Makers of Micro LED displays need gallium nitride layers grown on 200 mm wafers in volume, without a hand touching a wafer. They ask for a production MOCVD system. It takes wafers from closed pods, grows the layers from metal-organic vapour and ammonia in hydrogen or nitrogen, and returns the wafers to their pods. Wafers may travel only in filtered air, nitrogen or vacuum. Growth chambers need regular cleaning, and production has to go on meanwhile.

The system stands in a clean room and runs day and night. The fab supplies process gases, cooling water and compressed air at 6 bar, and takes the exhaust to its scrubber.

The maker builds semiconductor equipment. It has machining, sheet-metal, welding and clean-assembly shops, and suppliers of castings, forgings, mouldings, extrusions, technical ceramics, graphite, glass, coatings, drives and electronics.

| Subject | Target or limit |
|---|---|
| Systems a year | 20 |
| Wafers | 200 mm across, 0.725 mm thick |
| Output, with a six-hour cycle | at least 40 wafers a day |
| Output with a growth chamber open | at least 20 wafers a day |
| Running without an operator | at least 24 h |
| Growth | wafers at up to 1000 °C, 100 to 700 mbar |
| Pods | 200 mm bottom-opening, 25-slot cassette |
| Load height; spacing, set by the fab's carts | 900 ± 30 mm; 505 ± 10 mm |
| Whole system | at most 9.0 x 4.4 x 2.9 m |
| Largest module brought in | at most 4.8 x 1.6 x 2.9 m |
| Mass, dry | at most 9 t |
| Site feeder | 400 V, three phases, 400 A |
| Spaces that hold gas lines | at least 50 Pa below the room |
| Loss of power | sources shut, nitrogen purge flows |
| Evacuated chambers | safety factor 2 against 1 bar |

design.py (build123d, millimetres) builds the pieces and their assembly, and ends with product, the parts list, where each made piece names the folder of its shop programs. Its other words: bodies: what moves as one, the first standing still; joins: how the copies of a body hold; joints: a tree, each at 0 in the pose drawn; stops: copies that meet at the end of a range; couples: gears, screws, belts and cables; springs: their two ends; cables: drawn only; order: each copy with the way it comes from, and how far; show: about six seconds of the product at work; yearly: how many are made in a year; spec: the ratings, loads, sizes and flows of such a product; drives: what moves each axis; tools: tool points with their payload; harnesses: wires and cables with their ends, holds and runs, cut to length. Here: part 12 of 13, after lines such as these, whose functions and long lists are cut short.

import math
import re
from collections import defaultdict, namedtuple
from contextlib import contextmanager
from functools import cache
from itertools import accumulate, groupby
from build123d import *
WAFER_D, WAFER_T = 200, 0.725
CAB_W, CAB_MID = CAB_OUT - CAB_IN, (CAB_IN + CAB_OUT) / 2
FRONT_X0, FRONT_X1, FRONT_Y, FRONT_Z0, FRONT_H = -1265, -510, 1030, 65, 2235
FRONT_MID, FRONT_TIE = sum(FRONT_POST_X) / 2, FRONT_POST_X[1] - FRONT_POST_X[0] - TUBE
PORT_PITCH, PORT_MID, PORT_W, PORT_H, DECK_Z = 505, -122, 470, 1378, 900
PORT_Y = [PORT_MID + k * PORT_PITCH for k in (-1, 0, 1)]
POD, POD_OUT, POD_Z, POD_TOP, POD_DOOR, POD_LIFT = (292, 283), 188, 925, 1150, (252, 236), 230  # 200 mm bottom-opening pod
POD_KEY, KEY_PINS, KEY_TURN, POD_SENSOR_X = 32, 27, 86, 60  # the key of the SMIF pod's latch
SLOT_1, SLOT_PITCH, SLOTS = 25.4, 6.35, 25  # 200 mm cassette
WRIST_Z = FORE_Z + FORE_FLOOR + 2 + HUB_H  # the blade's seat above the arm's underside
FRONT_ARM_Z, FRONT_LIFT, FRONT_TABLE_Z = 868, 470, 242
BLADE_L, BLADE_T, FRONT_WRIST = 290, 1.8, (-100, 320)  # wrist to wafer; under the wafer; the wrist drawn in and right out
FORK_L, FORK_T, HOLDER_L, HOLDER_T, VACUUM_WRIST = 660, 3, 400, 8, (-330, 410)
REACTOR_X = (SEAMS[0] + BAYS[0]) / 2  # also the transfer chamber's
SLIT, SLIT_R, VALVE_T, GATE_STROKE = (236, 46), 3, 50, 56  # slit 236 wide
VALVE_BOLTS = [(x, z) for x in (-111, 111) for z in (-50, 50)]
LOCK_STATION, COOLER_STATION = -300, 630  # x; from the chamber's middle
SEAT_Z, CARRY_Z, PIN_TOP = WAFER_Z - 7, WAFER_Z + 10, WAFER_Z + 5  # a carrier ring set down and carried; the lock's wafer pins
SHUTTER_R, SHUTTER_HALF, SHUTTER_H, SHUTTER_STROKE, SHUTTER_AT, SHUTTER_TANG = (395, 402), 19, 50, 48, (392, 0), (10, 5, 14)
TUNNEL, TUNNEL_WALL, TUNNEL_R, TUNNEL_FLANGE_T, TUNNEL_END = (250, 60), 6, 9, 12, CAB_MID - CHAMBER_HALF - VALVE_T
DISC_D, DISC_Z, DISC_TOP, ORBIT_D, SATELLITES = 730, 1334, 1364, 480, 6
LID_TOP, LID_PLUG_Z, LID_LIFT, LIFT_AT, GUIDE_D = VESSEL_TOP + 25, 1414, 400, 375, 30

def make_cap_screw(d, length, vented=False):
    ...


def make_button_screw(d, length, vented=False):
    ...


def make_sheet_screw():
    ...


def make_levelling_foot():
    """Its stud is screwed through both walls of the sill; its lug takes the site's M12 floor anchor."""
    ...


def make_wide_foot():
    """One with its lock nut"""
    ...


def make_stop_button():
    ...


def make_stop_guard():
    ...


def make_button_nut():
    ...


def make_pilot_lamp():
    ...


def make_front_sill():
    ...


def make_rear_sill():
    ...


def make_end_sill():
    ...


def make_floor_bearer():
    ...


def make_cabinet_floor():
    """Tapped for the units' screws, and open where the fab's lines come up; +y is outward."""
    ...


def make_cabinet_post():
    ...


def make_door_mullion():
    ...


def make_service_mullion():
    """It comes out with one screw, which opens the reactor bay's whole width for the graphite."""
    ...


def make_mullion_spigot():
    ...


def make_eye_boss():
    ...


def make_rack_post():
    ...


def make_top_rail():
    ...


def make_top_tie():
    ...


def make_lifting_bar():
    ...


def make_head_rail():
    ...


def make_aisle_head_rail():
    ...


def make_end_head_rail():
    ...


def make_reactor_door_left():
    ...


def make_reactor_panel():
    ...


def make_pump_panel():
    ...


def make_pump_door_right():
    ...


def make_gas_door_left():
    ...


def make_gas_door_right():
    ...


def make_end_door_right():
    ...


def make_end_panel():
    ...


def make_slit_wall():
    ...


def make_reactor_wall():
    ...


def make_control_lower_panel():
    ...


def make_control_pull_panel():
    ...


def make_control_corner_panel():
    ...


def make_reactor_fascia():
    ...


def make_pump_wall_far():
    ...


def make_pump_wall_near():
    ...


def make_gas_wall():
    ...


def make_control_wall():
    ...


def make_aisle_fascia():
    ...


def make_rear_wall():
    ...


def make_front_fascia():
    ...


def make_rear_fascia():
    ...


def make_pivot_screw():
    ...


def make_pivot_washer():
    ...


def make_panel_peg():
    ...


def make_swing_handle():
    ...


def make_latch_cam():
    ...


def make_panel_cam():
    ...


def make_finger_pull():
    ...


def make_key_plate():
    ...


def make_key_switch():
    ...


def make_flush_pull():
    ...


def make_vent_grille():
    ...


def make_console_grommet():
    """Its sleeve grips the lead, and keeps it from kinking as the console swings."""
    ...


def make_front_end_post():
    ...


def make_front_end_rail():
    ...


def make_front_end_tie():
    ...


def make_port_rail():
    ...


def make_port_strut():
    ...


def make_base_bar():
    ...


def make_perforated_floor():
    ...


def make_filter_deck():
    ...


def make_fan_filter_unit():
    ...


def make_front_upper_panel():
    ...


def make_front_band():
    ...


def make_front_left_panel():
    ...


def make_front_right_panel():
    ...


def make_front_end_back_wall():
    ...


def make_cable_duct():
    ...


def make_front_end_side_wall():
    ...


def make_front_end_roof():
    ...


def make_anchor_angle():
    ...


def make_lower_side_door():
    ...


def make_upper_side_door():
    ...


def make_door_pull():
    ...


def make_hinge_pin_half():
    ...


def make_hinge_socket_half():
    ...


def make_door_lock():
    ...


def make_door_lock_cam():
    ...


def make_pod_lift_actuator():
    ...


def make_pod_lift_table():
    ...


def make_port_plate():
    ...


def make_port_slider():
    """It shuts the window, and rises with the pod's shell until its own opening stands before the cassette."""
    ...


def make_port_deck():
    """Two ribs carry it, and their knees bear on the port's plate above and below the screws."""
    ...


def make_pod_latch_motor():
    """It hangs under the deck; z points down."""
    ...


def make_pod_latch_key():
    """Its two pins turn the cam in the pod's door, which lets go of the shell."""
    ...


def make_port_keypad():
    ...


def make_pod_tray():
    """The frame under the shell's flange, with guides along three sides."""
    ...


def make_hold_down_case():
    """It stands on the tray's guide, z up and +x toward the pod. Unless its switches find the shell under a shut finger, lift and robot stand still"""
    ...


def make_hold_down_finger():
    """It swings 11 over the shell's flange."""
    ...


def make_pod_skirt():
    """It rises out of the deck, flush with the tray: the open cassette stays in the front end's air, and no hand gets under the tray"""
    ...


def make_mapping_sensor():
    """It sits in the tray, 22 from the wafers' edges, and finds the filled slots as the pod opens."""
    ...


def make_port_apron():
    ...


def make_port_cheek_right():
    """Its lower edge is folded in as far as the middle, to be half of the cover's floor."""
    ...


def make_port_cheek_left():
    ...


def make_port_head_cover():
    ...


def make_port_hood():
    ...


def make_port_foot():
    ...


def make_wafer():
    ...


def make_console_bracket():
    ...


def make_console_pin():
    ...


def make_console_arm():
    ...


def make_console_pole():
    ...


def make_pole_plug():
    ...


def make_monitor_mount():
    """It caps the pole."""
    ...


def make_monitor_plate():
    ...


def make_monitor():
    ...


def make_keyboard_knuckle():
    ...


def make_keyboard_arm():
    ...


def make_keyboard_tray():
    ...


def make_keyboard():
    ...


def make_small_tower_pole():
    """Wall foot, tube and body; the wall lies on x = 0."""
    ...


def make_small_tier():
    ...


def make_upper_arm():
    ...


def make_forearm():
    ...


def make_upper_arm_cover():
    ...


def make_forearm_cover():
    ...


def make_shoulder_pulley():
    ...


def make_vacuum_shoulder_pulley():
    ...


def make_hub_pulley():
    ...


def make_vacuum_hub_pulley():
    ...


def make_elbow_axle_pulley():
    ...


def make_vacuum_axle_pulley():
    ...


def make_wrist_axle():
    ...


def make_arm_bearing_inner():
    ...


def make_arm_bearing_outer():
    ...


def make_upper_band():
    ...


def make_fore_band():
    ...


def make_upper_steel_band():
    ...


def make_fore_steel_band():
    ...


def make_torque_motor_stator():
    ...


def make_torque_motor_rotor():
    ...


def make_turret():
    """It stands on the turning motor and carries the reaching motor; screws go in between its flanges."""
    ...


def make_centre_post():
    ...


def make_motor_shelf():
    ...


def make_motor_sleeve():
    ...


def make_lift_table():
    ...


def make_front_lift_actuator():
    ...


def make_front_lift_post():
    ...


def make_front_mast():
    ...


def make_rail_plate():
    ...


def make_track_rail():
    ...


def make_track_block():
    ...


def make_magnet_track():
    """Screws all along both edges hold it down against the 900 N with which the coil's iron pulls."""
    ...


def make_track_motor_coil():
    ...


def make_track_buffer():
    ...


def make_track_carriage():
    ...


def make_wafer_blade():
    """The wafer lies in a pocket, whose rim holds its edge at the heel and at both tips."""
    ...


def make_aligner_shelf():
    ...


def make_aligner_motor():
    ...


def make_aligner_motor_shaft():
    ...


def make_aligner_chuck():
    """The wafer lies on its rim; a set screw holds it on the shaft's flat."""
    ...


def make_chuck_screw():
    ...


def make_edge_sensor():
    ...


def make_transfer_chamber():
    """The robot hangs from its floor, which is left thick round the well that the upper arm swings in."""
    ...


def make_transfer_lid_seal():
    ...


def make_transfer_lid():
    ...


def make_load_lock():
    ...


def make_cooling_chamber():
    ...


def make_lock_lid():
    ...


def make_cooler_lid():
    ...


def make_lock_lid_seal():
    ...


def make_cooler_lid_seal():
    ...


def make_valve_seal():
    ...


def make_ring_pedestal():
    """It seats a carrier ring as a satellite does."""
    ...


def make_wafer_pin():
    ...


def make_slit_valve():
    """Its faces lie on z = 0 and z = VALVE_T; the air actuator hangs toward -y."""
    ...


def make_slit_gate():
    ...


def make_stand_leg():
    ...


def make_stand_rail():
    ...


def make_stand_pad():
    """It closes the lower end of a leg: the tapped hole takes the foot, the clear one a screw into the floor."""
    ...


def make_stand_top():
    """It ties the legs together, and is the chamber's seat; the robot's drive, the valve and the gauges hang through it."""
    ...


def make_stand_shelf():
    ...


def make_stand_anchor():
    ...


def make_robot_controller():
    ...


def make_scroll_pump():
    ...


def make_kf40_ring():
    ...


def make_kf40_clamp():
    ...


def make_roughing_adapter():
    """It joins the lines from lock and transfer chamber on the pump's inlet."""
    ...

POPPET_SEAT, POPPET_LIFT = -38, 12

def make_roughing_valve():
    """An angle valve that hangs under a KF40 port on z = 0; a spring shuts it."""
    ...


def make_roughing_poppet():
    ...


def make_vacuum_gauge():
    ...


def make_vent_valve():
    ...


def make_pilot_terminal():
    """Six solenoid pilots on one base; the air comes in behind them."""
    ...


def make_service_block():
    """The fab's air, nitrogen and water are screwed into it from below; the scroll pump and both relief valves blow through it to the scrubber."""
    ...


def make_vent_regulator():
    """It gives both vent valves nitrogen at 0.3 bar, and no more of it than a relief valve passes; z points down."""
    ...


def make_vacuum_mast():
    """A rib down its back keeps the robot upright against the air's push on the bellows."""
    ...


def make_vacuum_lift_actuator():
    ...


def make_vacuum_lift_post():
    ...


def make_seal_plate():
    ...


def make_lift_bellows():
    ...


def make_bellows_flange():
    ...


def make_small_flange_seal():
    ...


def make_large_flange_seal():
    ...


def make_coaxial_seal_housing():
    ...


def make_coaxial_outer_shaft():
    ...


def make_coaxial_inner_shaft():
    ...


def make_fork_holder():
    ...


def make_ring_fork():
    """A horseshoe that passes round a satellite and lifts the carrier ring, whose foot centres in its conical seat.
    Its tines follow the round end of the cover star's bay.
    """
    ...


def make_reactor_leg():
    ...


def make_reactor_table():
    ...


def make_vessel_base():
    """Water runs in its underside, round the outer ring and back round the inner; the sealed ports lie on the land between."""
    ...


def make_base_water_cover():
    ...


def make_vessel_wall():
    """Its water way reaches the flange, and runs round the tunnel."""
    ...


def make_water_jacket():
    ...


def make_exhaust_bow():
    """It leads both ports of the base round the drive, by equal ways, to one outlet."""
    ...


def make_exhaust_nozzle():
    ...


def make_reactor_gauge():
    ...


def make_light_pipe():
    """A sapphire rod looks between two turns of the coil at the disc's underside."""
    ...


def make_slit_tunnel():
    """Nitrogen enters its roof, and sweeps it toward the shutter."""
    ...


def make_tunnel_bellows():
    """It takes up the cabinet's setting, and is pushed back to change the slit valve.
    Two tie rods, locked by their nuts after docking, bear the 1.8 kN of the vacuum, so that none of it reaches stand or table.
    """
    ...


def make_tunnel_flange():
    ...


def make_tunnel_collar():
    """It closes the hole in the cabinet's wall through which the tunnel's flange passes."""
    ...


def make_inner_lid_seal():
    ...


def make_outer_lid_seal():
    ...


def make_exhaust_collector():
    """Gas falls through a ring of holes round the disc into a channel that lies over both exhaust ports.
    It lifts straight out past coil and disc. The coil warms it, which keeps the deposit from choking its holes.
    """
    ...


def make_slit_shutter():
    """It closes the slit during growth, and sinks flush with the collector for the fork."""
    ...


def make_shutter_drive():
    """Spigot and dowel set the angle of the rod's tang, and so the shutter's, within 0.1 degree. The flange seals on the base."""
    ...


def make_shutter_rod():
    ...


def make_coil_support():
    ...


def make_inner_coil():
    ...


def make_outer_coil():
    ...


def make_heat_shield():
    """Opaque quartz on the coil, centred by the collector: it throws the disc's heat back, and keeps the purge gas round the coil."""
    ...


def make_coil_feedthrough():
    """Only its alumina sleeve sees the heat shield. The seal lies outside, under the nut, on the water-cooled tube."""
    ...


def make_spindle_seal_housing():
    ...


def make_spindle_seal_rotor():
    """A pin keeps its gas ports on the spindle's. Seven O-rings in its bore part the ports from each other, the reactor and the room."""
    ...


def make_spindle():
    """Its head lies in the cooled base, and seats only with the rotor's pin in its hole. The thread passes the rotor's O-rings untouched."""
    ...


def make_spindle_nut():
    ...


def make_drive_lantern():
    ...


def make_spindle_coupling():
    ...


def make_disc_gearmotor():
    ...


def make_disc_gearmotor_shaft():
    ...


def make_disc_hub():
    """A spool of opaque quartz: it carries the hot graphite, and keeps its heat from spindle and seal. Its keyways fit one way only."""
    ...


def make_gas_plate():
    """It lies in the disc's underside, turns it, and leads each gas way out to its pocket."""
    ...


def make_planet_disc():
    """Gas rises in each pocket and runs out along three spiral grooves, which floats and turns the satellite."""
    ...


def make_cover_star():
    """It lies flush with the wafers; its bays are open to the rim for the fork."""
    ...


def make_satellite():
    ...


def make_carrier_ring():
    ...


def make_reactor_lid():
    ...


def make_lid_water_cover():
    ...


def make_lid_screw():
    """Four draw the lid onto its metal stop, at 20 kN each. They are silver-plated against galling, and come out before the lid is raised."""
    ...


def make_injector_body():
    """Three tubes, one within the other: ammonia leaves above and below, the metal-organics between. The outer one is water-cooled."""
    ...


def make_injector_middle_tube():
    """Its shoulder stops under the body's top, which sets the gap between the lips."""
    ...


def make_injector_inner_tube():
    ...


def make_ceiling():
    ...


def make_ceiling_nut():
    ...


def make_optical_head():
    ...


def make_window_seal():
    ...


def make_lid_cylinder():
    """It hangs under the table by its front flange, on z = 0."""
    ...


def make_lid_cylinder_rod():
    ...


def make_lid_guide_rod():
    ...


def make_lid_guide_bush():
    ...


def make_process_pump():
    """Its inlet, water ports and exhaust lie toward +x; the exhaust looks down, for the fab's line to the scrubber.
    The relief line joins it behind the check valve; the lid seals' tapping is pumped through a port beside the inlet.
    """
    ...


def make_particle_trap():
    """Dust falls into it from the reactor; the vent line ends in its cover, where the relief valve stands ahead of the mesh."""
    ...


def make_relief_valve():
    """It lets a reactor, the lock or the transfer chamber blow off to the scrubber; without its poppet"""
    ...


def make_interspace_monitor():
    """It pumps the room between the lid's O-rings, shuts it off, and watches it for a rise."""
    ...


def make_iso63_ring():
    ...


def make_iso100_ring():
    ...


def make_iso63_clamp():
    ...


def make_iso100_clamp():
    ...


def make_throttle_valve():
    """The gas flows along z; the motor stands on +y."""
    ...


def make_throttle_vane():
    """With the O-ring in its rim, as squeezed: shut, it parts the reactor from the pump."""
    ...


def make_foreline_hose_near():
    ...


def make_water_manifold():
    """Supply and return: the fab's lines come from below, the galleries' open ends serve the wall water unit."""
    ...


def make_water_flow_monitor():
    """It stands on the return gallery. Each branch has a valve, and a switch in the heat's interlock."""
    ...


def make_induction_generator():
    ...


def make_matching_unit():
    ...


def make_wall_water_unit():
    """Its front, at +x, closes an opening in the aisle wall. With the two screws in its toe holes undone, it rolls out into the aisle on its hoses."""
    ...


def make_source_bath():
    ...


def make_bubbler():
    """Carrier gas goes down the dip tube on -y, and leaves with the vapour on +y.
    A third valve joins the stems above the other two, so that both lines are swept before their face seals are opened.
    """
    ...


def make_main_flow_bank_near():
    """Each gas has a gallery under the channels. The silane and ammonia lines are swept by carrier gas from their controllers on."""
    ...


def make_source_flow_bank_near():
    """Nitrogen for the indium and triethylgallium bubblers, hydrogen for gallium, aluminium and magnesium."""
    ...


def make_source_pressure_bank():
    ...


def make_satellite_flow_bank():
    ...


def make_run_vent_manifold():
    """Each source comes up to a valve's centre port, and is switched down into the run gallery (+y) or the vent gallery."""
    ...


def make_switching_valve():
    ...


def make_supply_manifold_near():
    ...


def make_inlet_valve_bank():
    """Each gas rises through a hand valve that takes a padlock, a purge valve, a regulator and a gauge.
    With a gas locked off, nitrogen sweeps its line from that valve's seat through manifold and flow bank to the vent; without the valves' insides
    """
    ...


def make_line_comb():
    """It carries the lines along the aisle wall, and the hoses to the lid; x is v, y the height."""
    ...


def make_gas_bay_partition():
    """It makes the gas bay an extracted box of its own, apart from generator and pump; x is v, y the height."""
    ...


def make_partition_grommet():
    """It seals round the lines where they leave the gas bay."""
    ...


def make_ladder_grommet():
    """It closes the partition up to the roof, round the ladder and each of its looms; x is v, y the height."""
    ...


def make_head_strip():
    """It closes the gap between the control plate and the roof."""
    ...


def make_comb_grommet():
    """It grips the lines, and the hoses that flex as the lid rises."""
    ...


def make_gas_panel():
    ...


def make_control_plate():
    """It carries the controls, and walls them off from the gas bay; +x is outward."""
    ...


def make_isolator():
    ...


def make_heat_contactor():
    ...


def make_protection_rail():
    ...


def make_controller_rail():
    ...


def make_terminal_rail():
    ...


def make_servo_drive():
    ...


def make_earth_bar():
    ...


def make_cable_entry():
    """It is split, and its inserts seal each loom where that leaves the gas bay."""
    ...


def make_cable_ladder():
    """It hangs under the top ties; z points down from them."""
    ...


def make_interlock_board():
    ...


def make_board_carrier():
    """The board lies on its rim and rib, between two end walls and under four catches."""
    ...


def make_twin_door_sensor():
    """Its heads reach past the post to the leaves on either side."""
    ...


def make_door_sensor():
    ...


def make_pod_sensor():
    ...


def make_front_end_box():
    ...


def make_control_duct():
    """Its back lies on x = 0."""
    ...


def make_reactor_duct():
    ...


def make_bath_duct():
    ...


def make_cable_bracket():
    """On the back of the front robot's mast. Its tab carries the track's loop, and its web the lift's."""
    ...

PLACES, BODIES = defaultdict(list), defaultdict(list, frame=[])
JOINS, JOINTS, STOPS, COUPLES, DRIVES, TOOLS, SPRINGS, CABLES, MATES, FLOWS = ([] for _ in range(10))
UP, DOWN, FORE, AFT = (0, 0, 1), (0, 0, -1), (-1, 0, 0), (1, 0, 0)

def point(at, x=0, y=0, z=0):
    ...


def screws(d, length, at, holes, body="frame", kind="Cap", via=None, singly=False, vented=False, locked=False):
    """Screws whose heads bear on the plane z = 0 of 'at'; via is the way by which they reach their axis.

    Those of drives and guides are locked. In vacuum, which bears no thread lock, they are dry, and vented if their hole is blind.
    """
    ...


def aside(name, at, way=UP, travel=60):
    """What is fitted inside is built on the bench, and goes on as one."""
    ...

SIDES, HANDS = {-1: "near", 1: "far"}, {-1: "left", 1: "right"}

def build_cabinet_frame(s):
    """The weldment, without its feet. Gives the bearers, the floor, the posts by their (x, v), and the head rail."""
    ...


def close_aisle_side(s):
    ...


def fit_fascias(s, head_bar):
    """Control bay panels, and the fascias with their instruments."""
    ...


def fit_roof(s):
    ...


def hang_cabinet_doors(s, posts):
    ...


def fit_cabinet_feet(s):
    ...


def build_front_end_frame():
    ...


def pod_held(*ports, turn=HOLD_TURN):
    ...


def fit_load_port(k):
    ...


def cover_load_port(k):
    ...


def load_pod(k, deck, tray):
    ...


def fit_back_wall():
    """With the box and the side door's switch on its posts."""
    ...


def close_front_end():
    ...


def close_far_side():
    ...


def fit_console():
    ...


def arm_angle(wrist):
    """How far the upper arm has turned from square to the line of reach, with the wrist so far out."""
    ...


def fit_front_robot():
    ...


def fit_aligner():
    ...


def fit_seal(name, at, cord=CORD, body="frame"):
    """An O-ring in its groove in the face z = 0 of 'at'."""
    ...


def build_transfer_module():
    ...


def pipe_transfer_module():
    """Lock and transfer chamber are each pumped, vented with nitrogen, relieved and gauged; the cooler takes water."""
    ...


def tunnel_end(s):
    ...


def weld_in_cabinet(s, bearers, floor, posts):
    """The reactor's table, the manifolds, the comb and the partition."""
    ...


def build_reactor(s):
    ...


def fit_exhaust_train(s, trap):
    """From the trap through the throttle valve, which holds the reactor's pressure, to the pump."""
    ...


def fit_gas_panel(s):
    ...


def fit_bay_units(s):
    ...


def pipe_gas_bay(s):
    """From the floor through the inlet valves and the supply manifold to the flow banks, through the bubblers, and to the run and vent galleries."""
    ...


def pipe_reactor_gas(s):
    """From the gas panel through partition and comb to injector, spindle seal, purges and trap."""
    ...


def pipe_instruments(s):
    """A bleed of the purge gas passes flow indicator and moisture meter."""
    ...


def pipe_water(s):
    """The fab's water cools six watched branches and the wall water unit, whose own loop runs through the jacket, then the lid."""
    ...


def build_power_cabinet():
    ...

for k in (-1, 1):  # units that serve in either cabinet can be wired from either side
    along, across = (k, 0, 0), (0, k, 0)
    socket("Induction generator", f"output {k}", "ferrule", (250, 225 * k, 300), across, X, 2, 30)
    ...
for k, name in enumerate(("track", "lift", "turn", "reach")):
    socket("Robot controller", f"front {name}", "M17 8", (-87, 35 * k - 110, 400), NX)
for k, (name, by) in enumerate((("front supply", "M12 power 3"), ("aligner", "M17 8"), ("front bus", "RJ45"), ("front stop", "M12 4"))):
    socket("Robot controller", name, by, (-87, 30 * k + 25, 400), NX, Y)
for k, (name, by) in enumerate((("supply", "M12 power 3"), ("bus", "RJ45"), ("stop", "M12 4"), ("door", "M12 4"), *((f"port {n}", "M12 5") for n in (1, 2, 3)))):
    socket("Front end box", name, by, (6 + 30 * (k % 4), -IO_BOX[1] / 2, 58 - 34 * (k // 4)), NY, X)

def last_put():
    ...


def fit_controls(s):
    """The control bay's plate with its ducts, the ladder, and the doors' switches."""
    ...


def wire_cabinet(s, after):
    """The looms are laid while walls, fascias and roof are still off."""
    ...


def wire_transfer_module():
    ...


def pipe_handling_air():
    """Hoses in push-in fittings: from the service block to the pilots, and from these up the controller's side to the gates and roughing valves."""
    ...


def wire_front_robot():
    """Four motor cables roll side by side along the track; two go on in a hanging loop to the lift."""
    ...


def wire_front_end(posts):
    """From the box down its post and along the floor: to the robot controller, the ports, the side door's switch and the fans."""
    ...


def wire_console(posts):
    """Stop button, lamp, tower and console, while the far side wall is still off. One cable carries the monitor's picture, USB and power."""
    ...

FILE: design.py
# ---------------------------------------------------------------- the modules are built one by one, and docked round the transfer chamber
build_transfer_module()
pipe_transfer_module()
wire_transfer_module()
pipe_handling_air()
with aside("front end", Pos(), FORE, 200):
    posts = build_front_end_frame()
    fit_front_robot()
    fit_aligner()
    POD_SEATS = [fit_load_port(k) for k in range(len(PORT_Y))]
    fit_back_wall()
    wire_front_robot()
    wire_front_end(posts)
    for k in range(len(PORT_Y)):
        cover_load_port(k)
    close_front_end()
    fit_console()
    wire_console(posts)
    close_far_side()
for s, side in SIDES.items():
    with aside(f"{side} cabinet", Pos(), (0, s, 0), 200):
        bearers, floor, posts, head_bar = build_cabinet_frame(s)
        weld_in_cabinet(s, bearers, floor, posts)
        fit_cabinet_feet(s)
        fit_gas_panel(s)
        hang_cabinet_doors(s, posts)
        fit_exhaust_train(s, build_reactor(s))
        fit_bay_units(s)
        pipe_gas_bay(s)
        pipe_reactor_gas(s)
        pipe_instruments(s)
        pipe_water(s)
        fit_controls(s)
        open_frame = last_put()
        close_aisle_side(s)
        fit_fascias(s, head_bar)
        fit_roof(s)
        wire_cabinet(s, open_frame)
        fit_seal("Tunnel seal", tunnel_end(s))
    for x, z in VALVE_BOLTS:
        screws(8, 20, tunnel_end(s) * Pos(x, z, -TUNNEL_FLANGE_T) * Rot(0, 180, 0), [(0, 0)], via=[(-x, 0, 0), (0, 1300, 0)])
with aside("power cabinet", Pos(), AFT, 200):
    build_power_cabinet()
CASSETTES = [load_pod(k, *seat) for k, seat in enumerate(POD_SEATS)]
MATES.append([CASSETTES[0], "wafer slots 200", point(PLACES["Cassette"][0], z=SLOT_1), [0, 0, 1]])

BLADE_Z = FRONT_ARM_Z + WRIST_Z + BLADE_T
TO_SLOT, TO_LOCK = POD_Z + SLOT_1 + SLOTS // 2 * SLOT_PITCH - WAFER_T / 2 - BLADE_Z, PIN_TOP + 3 - BLADE_Z


def blade_out(r):
    return {"front robot reach": arm_angle(r - BLADE_L) - arm_angle(FRONT_WRIST[0])}


def fork_out(r):
    return {"vacuum robot reach": arm_angle(r - FORK_L) - arm_angle(VACUUM_WRIST[0])}


def discs_at(angle):
    turns = [("disc", angle), *((f"satellite {k + 1}", 2.5 * angle) for k in range(SATELLITES))]
    return {f"{side} {name}": turn for side in SIDES.values() for name, turn in turns}


UNLOCKED = dict.fromkeys(["near front door latch", "near reactor door latch", *(f"lower side door lock {k}" for k in (1, 2, 3))], 90)
DOORS_OPEN = {"near front door": 125, "near reactor door": 110, "lower side door": 127}
SHOW = [
    (pod_held(1, 2, 3), 0.1),
    ({**{f"pod latch {k}": KEY_TURN for k in (1, 2, 3)}, **UNLOCKED}, 0.2),
    ({"pod lift 1": POD_LIFT, "track": -PORT_PITCH, "front robot lift": TO_SLOT}, 0.5),
    ({"pod lift 2": POD_LIFT, **blade_out(FRONT_MID - FRONT_X0 + POD_OUT), **DOORS_OPEN}, 0.6),
    ({"pod lift 3": POD_LIFT, "front robot reach": 0}, 0.4),
    ({"track": -PORT_MID, "front robot turn": -180, "front robot lift": TO_LOCK, "aligner": 360, "lock outer gate": GATE_STROKE}, 0.5),
    ({**blade_out(LOCK_STATION - FRONT_MID), "vacuum robot turn": -90}, 0.3),
    ({"front robot reach": 0}, 0.3),
    ({"lock outer gate": 0, "lock roughing valve": POPPET_LIFT}, 0.1),
    ({"lock inner gate": GATE_STROKE, "lock roughing valve": 0}, 0.1),
    (fork_out(REACTOR_X - LOCK_STATION), 0.3),
    ({"vacuum robot reach": 0}, 0.3),
    ({"lock inner gate": 0, "vacuum robot turn": 0, "near gate": GATE_STROKE, "near shutter": SHUTTER_STROKE}, 0.3),
    (fork_out(CAB_MID - ORBIT_D / 2), 0.3),
    ({"vacuum robot lift": SEAT_Z + 1 - CARRY_Z}, 0.1),
    ({"vacuum robot lift": 0}, 0.1),
    ({"vacuum robot reach": 0}, 0.3),
    ({"near gate": 0, "near shutter": 0, "near throttle": 50, "far throttle": 50, **discs_at(180)}, 0.5),
    ({"near throttle": 0, "far throttle": 0, **{j["name"]: j["range"][1] for j in JOINTS if "lid screw" in j["name"]}}, 0.2),
    ({"near lid": LID_LIFT, "far lid": LID_LIFT}, 0.8),
    ({**discs_at(360), **{f"pod lift {k}": 0 for k in (1, 2, 3)}}, 1),
    ({f"pod latch {k}": 0 for k in (1, 2, 3)}, 0.1),
    (pod_held(1, 2, 3, turn=0), 0.1),
]

if __name__ == "__main__":
    assembly = Compound(children=[
        *[at * make_stand_leg() for at in PLACES["Stand leg"]],  # Stand leg
        *[at * make_stand_pad() for at in PLACES["Stand pad"]],  # Stand pad
        *[at * make_stand_rail() for at in PLACES["Stand rail"]],  # Stand rail
        PLACES["Stand top"][0] * make_stand_top(),  # Stand top-1
        PLACES["Stand shelf"][0] * make_stand_shelf(),  # Stand shelf-1
        *[at * make_stand_anchor() for at in PLACES["Stand anchor"]],  # Stand anchor
        PLACES["Service block"][0] * make_service_block(),  # Service block-1
        *[at * make_wide_foot() for at in PLACES["Wide foot"]],  # Wide foot
        PLACES["Robot controller"][0] * make_robot_controller(),  # Robot controller-1
        *[at * make_pilot_terminal() for at in PLACES["Pilot terminal"]],  # Pilot terminal
        PLACES["Vent regulator"][0] * make_vent_regulator(),  # Vent regulator-1
        PLACES["Scroll pump"][0] * make_scroll_pump(),  # Scroll pump-1
        *[at * make_kf40_ring() for at in PLACES["KF40 ring"]],  # KF40 ring
        PLACES["Roughing adapter"][0] * make_roughing_adapter(),  # Roughing adapter-1
        *[at * make_kf40_clamp() for at in PLACES["KF40 clamp"]],  # KF40 clamp
        PLACES["Transfer chamber"][0] * make_transfer_chamber(),  # Transfer chamber-1
        *[at * make_valve_seal() for at in PLACES["Valve seal"]],  # Valve seal
        *[at * make_slit_valve() for at in PLACES["Slit valve"]],  # Slit valve
        *[at * make_slit_gate() for at in PLACES["Slit gate"]],  # Slit gate
        PLACES["Cooling chamber"][0] * make_cooling_chamber(),  # Cooling chamber-1
        *[at * make_cap_screw(8, 30, vented=True) for at in PLACES["Vented cap screw M8x30"]],  # Vented cap screw M8x30
        PLACES["Load lock"][0] * make_load_lock(),  # Load lock-1
        *[at * make_ring_pedestal() for at in PLACES["Ring pedestal"]],  # Ring pedestal
        *[at * make_wafer_pin() for at in PLACES["Wafer pin"]],  # Wafer pin
        PLACES["Lock lid seal"][0] * make_lock_lid_seal(),  # Lock lid seal-1
        PLACES["Lock lid"][0] * make_lock_lid(),  # Lock lid-1
        PLACES["Cooler lid seal"][0] * make_cooler_lid_seal(),  # Cooler lid seal-1
        PLACES["Cooler lid"][0] * make_cooler_lid(),  # Cooler lid-1
        *[at * make_motor_shelf() for at in PLACES["Motor shelf"]],  # Motor shelf
        *[at * make_torque_motor_stator() for at in PLACES["Torque motor stator"]],  # Torque motor stator
        *[at * make_torque_motor_rotor() for at in PLACES["Torque motor rotor"]],  # Torque motor rotor
        *[at * make_cap_screw(5, 12) for at in PLACES["Cap screw M5x12, thread lock"]],  # Cap screw M5x12, thread lock
        *[at * make_turret() for at in PLACES["Turret"]],  # Turret
        PLACES["Coaxial seal housing"][0] * make_coaxial_seal_housing(),  # Coaxial seal housing-1
        PLACES["Coaxial outer shaft"][0] * make_coaxial_outer_shaft(),  # Coaxial outer shaft-1
        PLACES["Coaxial inner shaft"][0] * make_coaxial_inner_shaft(),  # Coaxial inner shaft-1
        *[at * make_cap_screw(4, 12) for at in PLACES["Cap screw M4x12, thread lock"]],  # Cap screw M4x12, thread lock
        *[at * make_motor_sleeve() for at in PLACES["Motor sleeve"]],  # Motor sleeve
        PLACES["Vacuum lift post"][0] * make_vacuum_lift_post(),  # Vacuum lift post-1
        *[at * make_cap_screw(8, 25) for at in PLACES["Cap screw M8x25, thread lock"]],  # Cap screw M8x25, thread lock
        PLACES["Seal plate"][0] * make_seal_plate(),  # Seal plate-1
        PLACES["Lift bellows"][0] * make_lift_bellows(),  # Lift bellows-1
        PLACES["Bellows flange"][0] * make_bellows_flange(),  # Bellows flange-1

        *[at * make_small_flange_seal() for at in PLACES["Small flange seal"]],  # Small flange seal
        *[at * make_cap_screw(6, 20) for at in PLACES["Cap screw M6x20, thread lock"]],  # Cap screw M6x20, thread lock
        *[at * make_cap_screw(8, 30) for at in PLACES["Cap screw M8x30, thread lock"]],  # Cap screw M8x30, thread lock
        PLACES["Vacuum mast"][0] * make_vacuum_mast(),  # Vacuum mast-1
        PLACES["Vacuum lift actuator"][0] * make_vacuum_lift_actuator(),  # Vacuum lift actuator-1
        PLACES["Vacuum lift table"][0] * make_lift_table(),  # Vacuum lift table-1
        *[at * make_large_flange_seal() for at in PLACES["Large flange seal"]],  # Large flange seal
        *[at * make_upper_arm() for at in PLACES["Upper arm"]],  # Upper arm
        *[at * make_hub_pulley() for at in PLACES["Hub pulley"]],  # Hub pulley
        *[at * make_arm_bearing_outer() for at in PLACES["Arm bearing outer"]],  # Arm bearing outer
        *[at * make_arm_bearing_inner() for at in PLACES["Arm bearing inner"]],  # Arm bearing inner
        PLACES["Elbow axle pulley"][0] * make_elbow_axle_pulley(),  # Elbow axle pulley-1
        *[at * make_cap_screw(4, 12, vented=True) for at in PLACES["Vented cap screw M4x12"]],  # Vented cap screw M4x12
        *[at * make_cap_screw(5, 14) for at in PLACES["Cap screw M5x14"]],  # Cap screw M5x14
        PLACES["Shoulder pulley"][0] * make_shoulder_pulley(),  # Shoulder pulley-1
        PLACES["Upper band"][0] * make_upper_band(),  # Upper band-1
        *[at * make_upper_arm_cover() for at in PLACES["Upper arm cover"]],  # Upper arm cover
        *[at * make_button_screw(4, 10, vented=True) for at in PLACES["Vented button screw M4x10"]],  # Vented button screw M4x10
        *[at * make_forearm() for at in PLACES["Forearm"]],  # Forearm
        *[at * make_wrist_axle() for at in PLACES["Wrist axle"]],  # Wrist axle
        *[at * make_cap_screw(4, 16, vented=True) for at in PLACES["Vented cap screw M4x16"]],  # Vented cap screw M4x16
        PLACES["Fore band"][0] * make_fore_band(),  # Fore band-1
        PLACES["Vacuum shoulder pulley"][0] * make_vacuum_shoulder_pulley(),  # Vacuum shoulder pulley-1
        *[at * make_vacuum_hub_pulley() for at in PLACES["Vacuum hub pulley"]],  # Vacuum hub pulley
        PLACES["Vacuum axle pulley"][0] * make_vacuum_axle_pulley(),  # Vacuum axle pulley-1
        PLACES["Upper steel band"][0] * make_upper_steel_band(),  # Upper steel band-1
        PLACES["Fore steel band"][0] * make_fore_steel_band(),  # Fore steel band-1
        *[at * make_forearm_cover() for at in PLACES["Forearm cover"]],  # Forearm cover
        PLACES["Fork holder"][0] * make_fork_holder(),  # Fork holder-1
        PLACES["Ring fork"][0] * make_ring_fork(),  # Ring fork-1
        *[at * make_button_screw(4, 8) for at in PLACES["Button screw M4x8"]],  # Button screw M4x8
        *[at * make_carrier_ring() for at in PLACES["Carrier ring"]],  # Carrier ring
        *[at * make_wafer() for at in PLACES["Wafer"]],  # Wafer
        PLACES["Transfer lid seal"][0] * make_transfer_lid_seal(),  # Transfer lid seal-1
        PLACES["Transfer lid"][0] * make_transfer_lid(),  # Transfer lid-1
        *[at * make_cap_screw(8, 40) for at in PLACES["Cap screw M8x40"]],  # Cap screw M8x40
        *[at * make_roughing_valve() for at in PLACES["Roughing valve"]],  # Roughing valve
        *[at * make_roughing_poppet() for at in PLACES["Roughing poppet"]],  # Roughing poppet
        *[at * make_vacuum_gauge() for at in PLACES["Vacuum gauge"]],  # Vacuum gauge
        *[at * make_vent_valve() for at in PLACES["Vent valve"]],  # Vent valve
        *[at * make_port_rail() for at in PLACES["Port rail"]],  # Port rail
        *[at * make_base_bar() for at in PLACES["Base bar"]],  # Base bar
        *[at * make_front_end_rail() for at in PLACES["Front end rail"]],  # Front end rail
        *[at * make_front_end_post() for at in PLACES["Front end post"]],  # Front end post
        *[at * make_port_strut() for at in PLACES["Port strut"]],  # Port strut
        PLACES["Perforated floor"][0] * make_perforated_floor(),  # Perforated floor-1
        *[at * make_front_end_tie() for at in PLACES["Front end tie"]],  # Front end tie
        PLACES["Filter deck"][0] * make_filter_deck(),  # Filter deck-1
        *[at * make_fan_filter_unit() for at in PLACES["Fan filter unit"]],  # Fan filter unit
        PLACES["Rail plate"][0] * make_rail_plate(),  # Rail plate-1
        *[at * make_track_rail() for at in PLACES["Track rail"]],  # Track rail
        *[at * make_track_block() for at in PLACES["Track block"]],  # Track block
        PLACES["Magnet track"][0] * make_magnet_track(),  # Magnet track-1
        PLACES["Track motor coil"][0] * make_track_motor_coil(),  # Track motor coil-1
        *[at * make_track_buffer() for at in PLACES["Track buffer"]],  # Track buffer
        PLACES["Track carriage"][0] * make_track_carriage(),  # Track carriage-1
        PLACES["Front mast"][0] * make_front_mast(),  # Front mast-1
        PLACES["Front lift actuator"][0] * make_front_lift_actuator(),  # Front lift actuator-1
        PLACES["Front lift table"][0] * make_lift_table(),  # Front lift table-1
        PLACES["Front lift post"][0] * make_front_lift_post(),  # Front lift post-1
        PLACES["Centre post"][0] * make_centre_post(),  # Centre post-1
        *[at * make_mapping_sensor() for at in PLACES["Mapping sensor"]],  # Mapping sensor
        *[at * make_cap_screw(5, 14) for at in PLACES["Cap screw M5x14, thread lock"]],  # Cap screw M5x14, thread lock
        *[at * make_button_screw(4, 10) for at in PLACES["Button screw M4x10, thread lock"]],  # Button screw M4x10, thread lock
        PLACES["Wafer blade"][0] * make_wafer_blade(),  # Wafer blade-1
        PLACES["Aligner shelf"][0] * make_aligner_shelf(),  # Aligner shelf-1
        PLACES["Cable bracket"][0] * make_cable_bracket(),  # Cable bracket-1
        PLACES["Aligner motor"][0] * make_aligner_motor(),  # Aligner motor-1
        PLACES["Aligner motor shaft"][0] * make_aligner_motor_shaft(),  # Aligner motor shaft-1
        PLACES["Aligner chuck"][0] * make_aligner_chuck(),  # Aligner chuck-1
        PLACES["Chuck screw"][0] * make_chuck_screw(),  # Chuck screw-1
        PLACES["Edge sensor"][0] * make_edge_sensor(),  # Edge sensor-1
        *[at * make_port_plate() for at in PLACES["Port plate"]],  # Port plate
        *[at * make_pod_lift_actuator() for at in PLACES["Pod lift actuator"]],  # Pod lift actuator
        *[at * make_pod_lift_table() for at in PLACES["Pod lift table"]],  # Pod lift table
        *[at * make_cap_screw(5, 16) for at in PLACES["Cap screw M5x16, thread lock"]],  # Cap screw M5x16, thread lock
        *[at * make_port_deck() for at in PLACES["Port deck"]],  # Port deck
        *[at * make_hold_down_case() for at in PLACES["Hold down case"]],  # Hold down case
        *[at * make_hold_down_finger() for at in PLACES["Hold down finger"]],  # Hold down finger
        *[at * make_pod_latch_motor() for at in PLACES["Pod latch motor"]],  # Pod latch motor
        *[at * make_pod_latch_key() for at in PLACES["Pod latch key"]],  # Pod latch key
        *[at * make_pod_sensor() for at in PLACES["Pod sensor"]],  # Pod sensor
        *[at * make_port_slider() for at in PLACES["Port slider"]],  # Port slider
        *[at * make_pod_tray() for at in PLACES["Pod tray"]],  # Pod tray
        *[at * make_pod_skirt() for at in PLACES["Pod skirt"]],  # Pod skirt
        *[at * make_cap_screw(6, 16) for at in PLACES["Cap screw M6x16"]],  # Cap screw M6x16
        *[at * make_port_apron() for at in PLACES["Port apron"]],  # Port apron
        *[at * make_port_cheek_left() for at in PLACES["Port cheek left"]],  # Port cheek left
        *[at * make_port_cheek_right() for at in PLACES["Port cheek right"]],  # Port cheek right
        *[at * make_port_head_cover() for at in PLACES["Port head cover"]],  # Port head cover
        *[at * make_port_foot() for at in PLACES["Port foot"]],  # Port foot
        *[at * make_port_keypad() for at in PLACES["Port keypad"]],  # Port keypad
        *[at * make_port_hood() for at in PLACES["Port hood"]],  # Port hood
        PLACES["Front end box"][0] * make_front_end_box(),  # Front end box-1
        *[at * make_door_sensor() for at in PLACES["Door sensor"]],  # Door sensor
        PLACES["Front end back wall"][0] * make_front_end_back_wall(),  # Front end back wall-1
        PLACES["Cable duct"][0] * make_cable_duct(),  # Cable duct-1
        *[at * make_button_screw(5, 10) for at in PLACES["Button screw M5x10"]],  # Button screw M5x10
        PLACES["Front upper panel"][0] * make_front_upper_panel(),  # Front upper panel-1
        PLACES["Front band"][0] * make_front_band(),  # Front band-1
        PLACES["Front left panel"][0] * make_front_left_panel(),  # Front left panel-1
        PLACES["Front right panel"][0] * make_front_right_panel(),  # Front right panel-1
        *[at * make_stop_guard() for at in PLACES["Stop guard"]],  # Stop guard
        *[at * make_stop_button() for at in PLACES["Stop button"]],  # Stop button
        *[at * make_button_nut() for at in PLACES["Button nut"]],  # Button nut
        PLACES["Amber pilot lamp"][0] * make_pilot_lamp(),  # Amber pilot lamp-1
        PLACES["Console grommet"][0] * make_console_grommet(),  # Console grommet-1
        *[at * make_anchor_angle() for at in PLACES["Anchor angle"]],  # Anchor angle
        *[at * make_cap_screw(8, 20) for at in PLACES["Cap screw M8x20"]],  # Cap screw M8x20
        PLACES["Lower side door"][0] * make_lower_side_door(),  # Lower side door-1
        *[at * make_hinge_pin_half() for at in PLACES["Hinge pin half"]],  # Hinge pin half
        *[at * make_hinge_socket_half() for at in PLACES["Hinge socket half"]],  # Hinge socket half
        *[at * make_door_pull() for at in PLACES["Door pull"]],  # Door pull
        *[at * make_door_lock() for at in PLACES["Door lock"]],  # Door lock
        *[at * make_door_lock_cam() for at in PLACES["Door lock cam"]],  # Door lock cam
        PLACES["Upper side door"][0] * make_upper_side_door(),  # Upper side door-1
        PLACES["Front end side wall"][0] * make_front_end_side_wall(),  # Front end side wall-1
        PLACES["Front end roof"][0] * make_front_end_roof(),  # Front end roof-1
        *[at * make_console_bracket() for at in PLACES["Console bracket"]],  # Console bracket
        PLACES["Console pole"][0] * make_console_pole(),  # Console pole-1
        PLACES["Keyboard knuckle"][0] * make_keyboard_knuckle(),  # Keyboard knuckle-1
        PLACES["Monitor mount"][0] * make_monitor_mount(),  # Monitor mount-1
        PLACES["Monitor plate"][0] * make_monitor_plate(),  # Monitor plate-1
        *[at * make_console_arm() for at in PLACES["Console arm"]],  # Console arm
        *[at * make_console_pin() for at in PLACES["Console pin"]],  # Console pin
        PLACES["Pole plug"][0] * make_pole_plug(),  # Pole plug-1
        PLACES["Monitor"][0] * make_monitor(),  # Monitor-1
        PLACES["Keyboard arm"][0] * make_keyboard_arm(),  # Keyboard arm-1
        PLACES["Keyboard tray"][0] * make_keyboard_tray(),  # Keyboard tray-1
        PLACES["Keyboard"][0] * make_keyboard(),  # Keyboard-1
        PLACES["Small tower pole"][0] * make_small_tower_pole(),  # Small tower pole-1
        PLACES["Blue small tier"][0] * make_small_tier(),  # Blue small tier-1
        PLACES["Green small tier"][0] * make_small_tier(),  # Green small tier-1
        PLACES["Amber small tier"][0] * make_small_tier(),  # Amber small tier-1
        PLACES["Red small tier"][0] * make_small_tier(),  # Red small tier-1
        *[at * make_end_sill() for at in PLACES["End sill"]],  # End sill
        *[at * make_front_sill() for at in PLACES["Front sill"]],  # Front sill
        *[at * make_rear_sill() for at in PLACES["Rear sill"]],  # Rear sill
        *[at * make_floor_bearer() for at in PLACES["Floor bearer"]],  # Floor bearer
        *[at * make_cabinet_floor() for at in PLACES["Cabinet floor"]],  # Cabinet floor
        *[at * make_cabinet_post() for at in PLACES["Cabinet post"]],  # Cabinet post
        *[at * make_door_mullion() for at in PLACES["Door mullion"]],  # Door mullion
        *[at * make_mullion_spigot() for at in PLACES["Mullion spigot"]],  # Mullion spigot
        *[at * make_service_mullion() for at in PLACES["Service mullion"]],  # Service mullion
        *[at * make_rack_post() for at in PLACES["Rack post"]],  # Rack post
        *[at * make_top_rail() for at in PLACES["Top rail"]],  # Top rail
        *[at * make_eye_boss() for at in PLACES["Eye boss"]],  # Eye boss
        *[at * make_top_tie() for at in PLACES["Top tie"]],  # Top tie
        *[at * make_lifting_bar() for at in PLACES["Lifting bar"]],  # Lifting bar
        *[at * make_head_rail() for at in PLACES["Head rail"]],  # Head rail
        *[at * make_aisle_head_rail() for at in PLACES["Aisle head rail"]],  # Aisle head rail
        *[at * make_end_head_rail() for at in PLACES["End head rail"]],  # End head rail
        *[at * make_reactor_leg() for at in PLACES["Reactor leg"]],  # Reactor leg
        *[at * make_reactor_table() for at in PLACES["Reactor table"]],  # Reactor table
        *[at * make_water_manifold() for at in PLACES["Water manifold"]],  # Water manifold
        PLACES["Supply manifold near"][0] * make_supply_manifold_near(),  # Supply manifold near-1
        *[at * make_line_comb() for at in PLACES["Line comb"]],  # Line comb
        *[at * make_gas_bay_partition() for at in PLACES["Gas bay partition"]],  # Gas bay partition
        *[at * make_comb_grommet() for at in PLACES["Comb grommet"]],  # Comb grommet
        *[at * make_partition_grommet() for at in PLACES["Partition grommet"]],  # Partition grommet
        *[at * make_levelling_foot() for at in PLACES["Levelling foot"]],  # Levelling foot
        *[at * make_gas_panel() for at in PLACES["Gas panel"]],  # Gas panel
        *[at * make_satellite_flow_bank() for at in PLACES["Satellite flow bank"]],  # Satellite flow bank
        PLACES["Source flow bank near"][0] * make_source_flow_bank_near(),  # Source flow bank near-1
        *[at * make_source_pressure_bank() for at in PLACES["Source pressure bank"]],  # Source pressure bank
        PLACES["Main flow bank near"][0] * make_main_flow_bank_near(),  # Main flow bank near-1
        *[at * make_run_vent_manifold() for at in PLACES["Run vent manifold"]],  # Run vent manifold
        *[at * make_cap_screw(5, 40) for at in PLACES["Cap screw M5x40"]],  # Cap screw M5x40
        *[at * make_switching_valve() for at in PLACES["Switching valve"]],  # Switching valve
        *[at * make_panel_peg() for at in PLACES["Panel peg"]],  # Panel peg
        *[at * make_reactor_panel() for at in PLACES["Reactor panel"]],  # Reactor panel
        *[at * make_swing_handle() for at in PLACES["Swing handle"]],  # Swing handle
        *[at * make_panel_cam() for at in PLACES["Panel cam"]],  # Panel cam
        *[at * make_pump_panel() for at in PLACES["Pump panel"]],  # Pump panel
        *[at * make_finger_pull() for at in PLACES["Bright finger pull"]],  # Bright finger pull
        *[at * make_end_panel() for at in PLACES["End panel"]],  # End panel
        *[at * make_finger_pull() for at in PLACES["Black finger pull"]],  # Black finger pull
        *[at * make_pivot_washer() for at in PLACES["Pivot washer"]],  # Pivot washer
        *[at * make_end_door_right() for at in PLACES["End door right"]],  # End door right
        *[at * make_pivot_screw() for at in PLACES["Pivot screw"]],  # Pivot screw
        *[at * make_latch_cam() for at in PLACES["Latch cam"]],  # Latch cam
        PLACES["Reactor door left"][0] * make_reactor_door_left(),  # Reactor door left-1
        PLACES["Pump door right"][0] * make_pump_door_right(),  # Pump door right-1
        *[at * make_gas_door_left() for at in PLACES["Gas door left"]],  # Gas door left
        *[at * make_gas_door_right() for at in PLACES["Gas door right"]],  # Gas door right
        *[at * make_key_plate() for at in PLACES["Key plate"]],  # Key plate
        *[at * make_key_switch() for at in PLACES["Key switch"]],  # Key switch
        *[at * make_lid_cylinder() for at in PLACES["Lid cylinder"]],  # Lid cylinder
        *[at * make_lid_cylinder_rod() for at in PLACES["Lid cylinder rod"]],  # Lid cylinder rod
        *[at * make_cap_screw(10, 35) for at in PLACES["Cap screw M10x35"]],  # Cap screw M10x35
        *[at * make_lid_guide_bush() for at in PLACES["Lid guide bush"]],  # Lid guide bush
        *[at * make_lid_guide_rod() for at in PLACES["Lid guide rod"]],  # Lid guide rod
        *[at * make_particle_trap() for at in PLACES["Particle trap"]],  # Particle trap
        *[at * make_iso63_ring() for at in PLACES["ISO63 ring"]],  # ISO63 ring
        *[at * make_vessel_wall() for at in PLACES["Vessel wall"]],  # Vessel wall
        *[at * make_water_jacket() for at in PLACES["Water jacket"]],  # Water jacket
        *[at * make_vessel_base() for at in PLACES["Vessel base"]],  # Vessel base
        *[at * make_base_water_cover() for at in PLACES["Base water cover"]],  # Base water cover
        *[at * make_exhaust_bow() for at in PLACES["Exhaust bow"]],  # Exhaust bow
        *[at * make_exhaust_nozzle() for at in PLACES["Exhaust nozzle"]],  # Exhaust nozzle
        *[at * make_slit_tunnel() for at in PLACES["Slit tunnel"]],  # Slit tunnel
        *[at * make_tunnel_collar() for at in PLACES["Tunnel collar"]],  # Tunnel collar
        *[at * make_tunnel_bellows() for at in PLACES["Tunnel bellows"]],  # Tunnel bellows
        *[at * make_tunnel_flange() for at in PLACES["Tunnel flange"]],  # Tunnel flange
        *[at * make_coil_feedthrough() for at in PLACES["Coil feedthrough"]],  # Coil feedthrough
        *[at * make_reactor_gauge() for at in PLACES["Reactor gauge"]],  # Reactor gauge
        *[at * make_light_pipe() for at in PLACES["Light pipe"]],  # Light pipe
        *[at * make_exhaust_collector() for at in PLACES["Exhaust collector"]],  # Exhaust collector
        *[at * make_shutter_drive() for at in PLACES["Shutter drive"]],  # Shutter drive
        *[at * make_shutter_rod() for at in PLACES["Shutter rod"]],  # Shutter rod
        *[at * make_slit_shutter() for at in PLACES["Slit shutter"]],  # Slit shutter
        *[at * make_coil_support() for at in PLACES["Coil support"]],  # Coil support
        *[at * make_outer_coil() for at in PLACES["Outer coil"]],  # Outer coil
        *[at * make_inner_coil() for at in PLACES["Inner coil"]],  # Inner coil
        *[at * make_heat_shield() for at in PLACES["Heat shield"]],  # Heat shield
        *[at * make_spindle_seal_housing() for at in PLACES["Spindle seal housing"]],  # Spindle seal housing
        *[at * make_spindle_seal_rotor() for at in PLACES["Spindle seal rotor"]],  # Spindle seal rotor
        *[at * make_spindle() for at in PLACES["Spindle"]],  # Spindle
        *[at * make_spindle_nut() for at in PLACES["Spindle nut"]],  # Spindle nut
        *[at * make_spindle_coupling() for at in PLACES["Spindle coupling"]],  # Spindle coupling
        *[at * make_drive_lantern() for at in PLACES["Drive lantern"]],  # Drive lantern
        *[at * make_disc_gearmotor() for at in PLACES["Disc gearmotor"]],  # Disc gearmotor
        *[at * make_disc_gearmotor_shaft() for at in PLACES["Disc gearmotor shaft"]],  # Disc gearmotor shaft
        *[at * make_disc_hub() for at in PLACES["Disc hub"]],  # Disc hub
        *[at * make_gas_plate() for at in PLACES["Gas plate"]],  # Gas plate
        *[at * make_planet_disc() for at in PLACES["Planet disc"]],  # Planet disc
        *[at * make_cover_star() for at in PLACES["Cover star"]],  # Cover star
        *[at * make_satellite() for at in PLACES["Satellite"]],  # Satellite
        *[at * make_iso63_clamp() for at in PLACES["ISO63 clamp"]],  # ISO63 clamp
        *[at * make_inner_lid_seal() for at in PLACES["Inner lid seal"]],  # Inner lid seal
        *[at * make_outer_lid_seal() for at in PLACES["Outer lid seal"]],  # Outer lid seal
        *[at * make_reactor_lid() for at in PLACES["Reactor lid"]],  # Reactor lid
        *[at * make_lid_water_cover() for at in PLACES["Lid water cover"]],  # Lid water cover
        *[at * make_lid_screw() for at in PLACES["Lid screw"]],  # Lid screw
        *[at * make_injector_body() for at in PLACES["Injector body"]],  # Injector body
        *[at * make_injector_middle_tube() for at in PLACES["Injector middle tube"]],  # Injector middle tube
        *[at * make_injector_inner_tube() for at in PLACES["Injector inner tube"]],  # Injector inner tube
        *[at * make_ceiling() for at in PLACES["Ceiling"]],  # Ceiling
        *[at * make_ceiling_nut() for at in PLACES["Ceiling nut"]],  # Ceiling nut
        *[at * make_window_seal() for at in PLACES["Window seal"]],  # Window seal
        *[at * make_optical_head() for at in PLACES["Optical head"]],  # Optical head
        *[at * make_cap_screw(12, 45) for at in PLACES["Cap screw M12x45"]],  # Cap screw M12x45
        *[at * make_matching_unit() for at in PLACES["Matching unit"]],  # Matching unit
        *[at * make_iso100_ring() for at in PLACES["ISO100 ring"]],  # ISO100 ring
        *[at * make_throttle_valve() for at in PLACES["Throttle valve"]],  # Throttle valve
        *[at * make_throttle_vane() for at in PLACES["Throttle vane"]],  # Throttle vane
        *[at * make_iso100_clamp() for at in PLACES["ISO100 clamp"]],  # ISO100 clamp
        *[at * make_process_pump() for at in PLACES["Process pump"]],  # Process pump
        *[at * make_relief_valve() for at in PLACES["Relief valve"]],  # Relief valve
        *[at * make_interspace_monitor() for at in PLACES["Interspace monitor"]],  # Interspace monitor
        *[at * make_water_flow_monitor() for at in PLACES["Water flow monitor"]],  # Water flow monitor
        PLACES["Foreline hose near"][0] * make_foreline_hose_near(),  # Foreline hose near-1
        *[at * make_control_plate() for at in PLACES["Control plate"]],  # Control plate
        *[at * make_inlet_valve_bank() for at in PLACES["Inlet valve bank"]],  # Inlet valve bank
        *[at * make_induction_generator() for at in PLACES["Induction generator"]],  # Induction generator
        *[at * make_wall_water_unit() for at in PLACES["Wall water unit"]],  # Wall water unit
        *[at * make_source_bath() for at in PLACES["Source bath"]],  # Source bath
        *[at * make_bubbler() for at in PLACES["Bubbler"]],  # Bubbler
        *[at * make_reactor_duct() for at in PLACES["Reactor duct"]],  # Reactor duct
        *[at * make_bath_duct() for at in PLACES["Bath duct"]],  # Bath duct
        *[at * make_control_duct() for at in PLACES["Control duct"]],  # Control duct
        *[at * make_cable_entry() for at in PLACES["Cable entry"]],  # Cable entry
        *[at * make_terminal_rail() for at in PLACES["Terminal rail"]],  # Terminal rail
        *[at * make_board_carrier() for at in PLACES["Board carrier"]],  # Board carrier
        *[at * make_heat_contactor() for at in PLACES["Heat contactor"]],  # Heat contactor
        *[at * make_protection_rail() for at in PLACES["Protection rail"]],  # Protection rail
        *[at * make_servo_drive() for at in PLACES["Servo drive"]],  # Servo drive
        *[at * make_controller_rail() for at in PLACES["Controller rail"]],  # Controller rail
        *[at * make_isolator() for at in PLACES["Isolator"]],  # Isolator
        *[at * make_earth_bar() for at in PLACES["Earth bar"]],  # Earth bar
        *[at * make_interlock_board() for at in PLACES["Interlock board"]],  # Interlock board
        *[at * make_cable_ladder() for at in PLACES["Cable ladder"]],  # Cable ladder
        *[at * make_ladder_grommet() for at in PLACES["Ladder grommet"]],  # Ladder grommet
        *[at * make_head_strip() for at in PLACES["Head strip"]],  # Head strip
        *[at * make_twin_door_sensor() for at in PLACES["Twin door sensor"]],  # Twin door sensor
        *[at * make_slit_wall() for at in PLACES["Slit wall"]],  # Slit wall
        *[at * make_reactor_wall() for at in PLACES["Reactor wall"]],  # Reactor wall
        *[at * make_sheet_screw() for at in PLACES["Sheet screw"]],  # Sheet screw
        *[at * make_aisle_fascia() for at in PLACES["Aisle fascia"]],  # Aisle fascia
        PLACES["Pump wall near"][0] * make_pump_wall_near(),  # Pump wall near-1
        PLACES["Pump wall far"][0] * make_pump_wall_far(),  # Pump wall far-1
        *[at * make_vent_grille() for at in PLACES["Vent grille"]],  # Vent grille
        *[at * make_gas_wall() for at in PLACES["Gas wall"]],  # Gas wall
        *[at * make_control_wall() for at in PLACES["Control wall"]],  # Control wall
        *[at * make_rear_wall() for at in PLACES["Rear wall"]],  # Rear wall
        *[at * make_control_lower_panel() for at in PLACES["Control lower panel"]],  # Control lower panel
        *[at * make_flush_pull() for at in PLACES["Flush pull"]],  # Flush pull
        *[at * make_control_pull_panel() for at in PLACES["Control pull panel"]],  # Control pull panel
        *[at * make_control_corner_panel() for at in PLACES["Control corner panel"]],  # Control corner panel
        *[at * make_front_fascia() for at in PLACES["Front fascia"]],  # Front fascia
        *[at * make_rear_fascia() for at in PLACES["Rear fascia"]],  # Rear fascia
        *[at * make_reactor_fascia() for at in PLACES["Reactor fascia"]],  # Reactor fascia
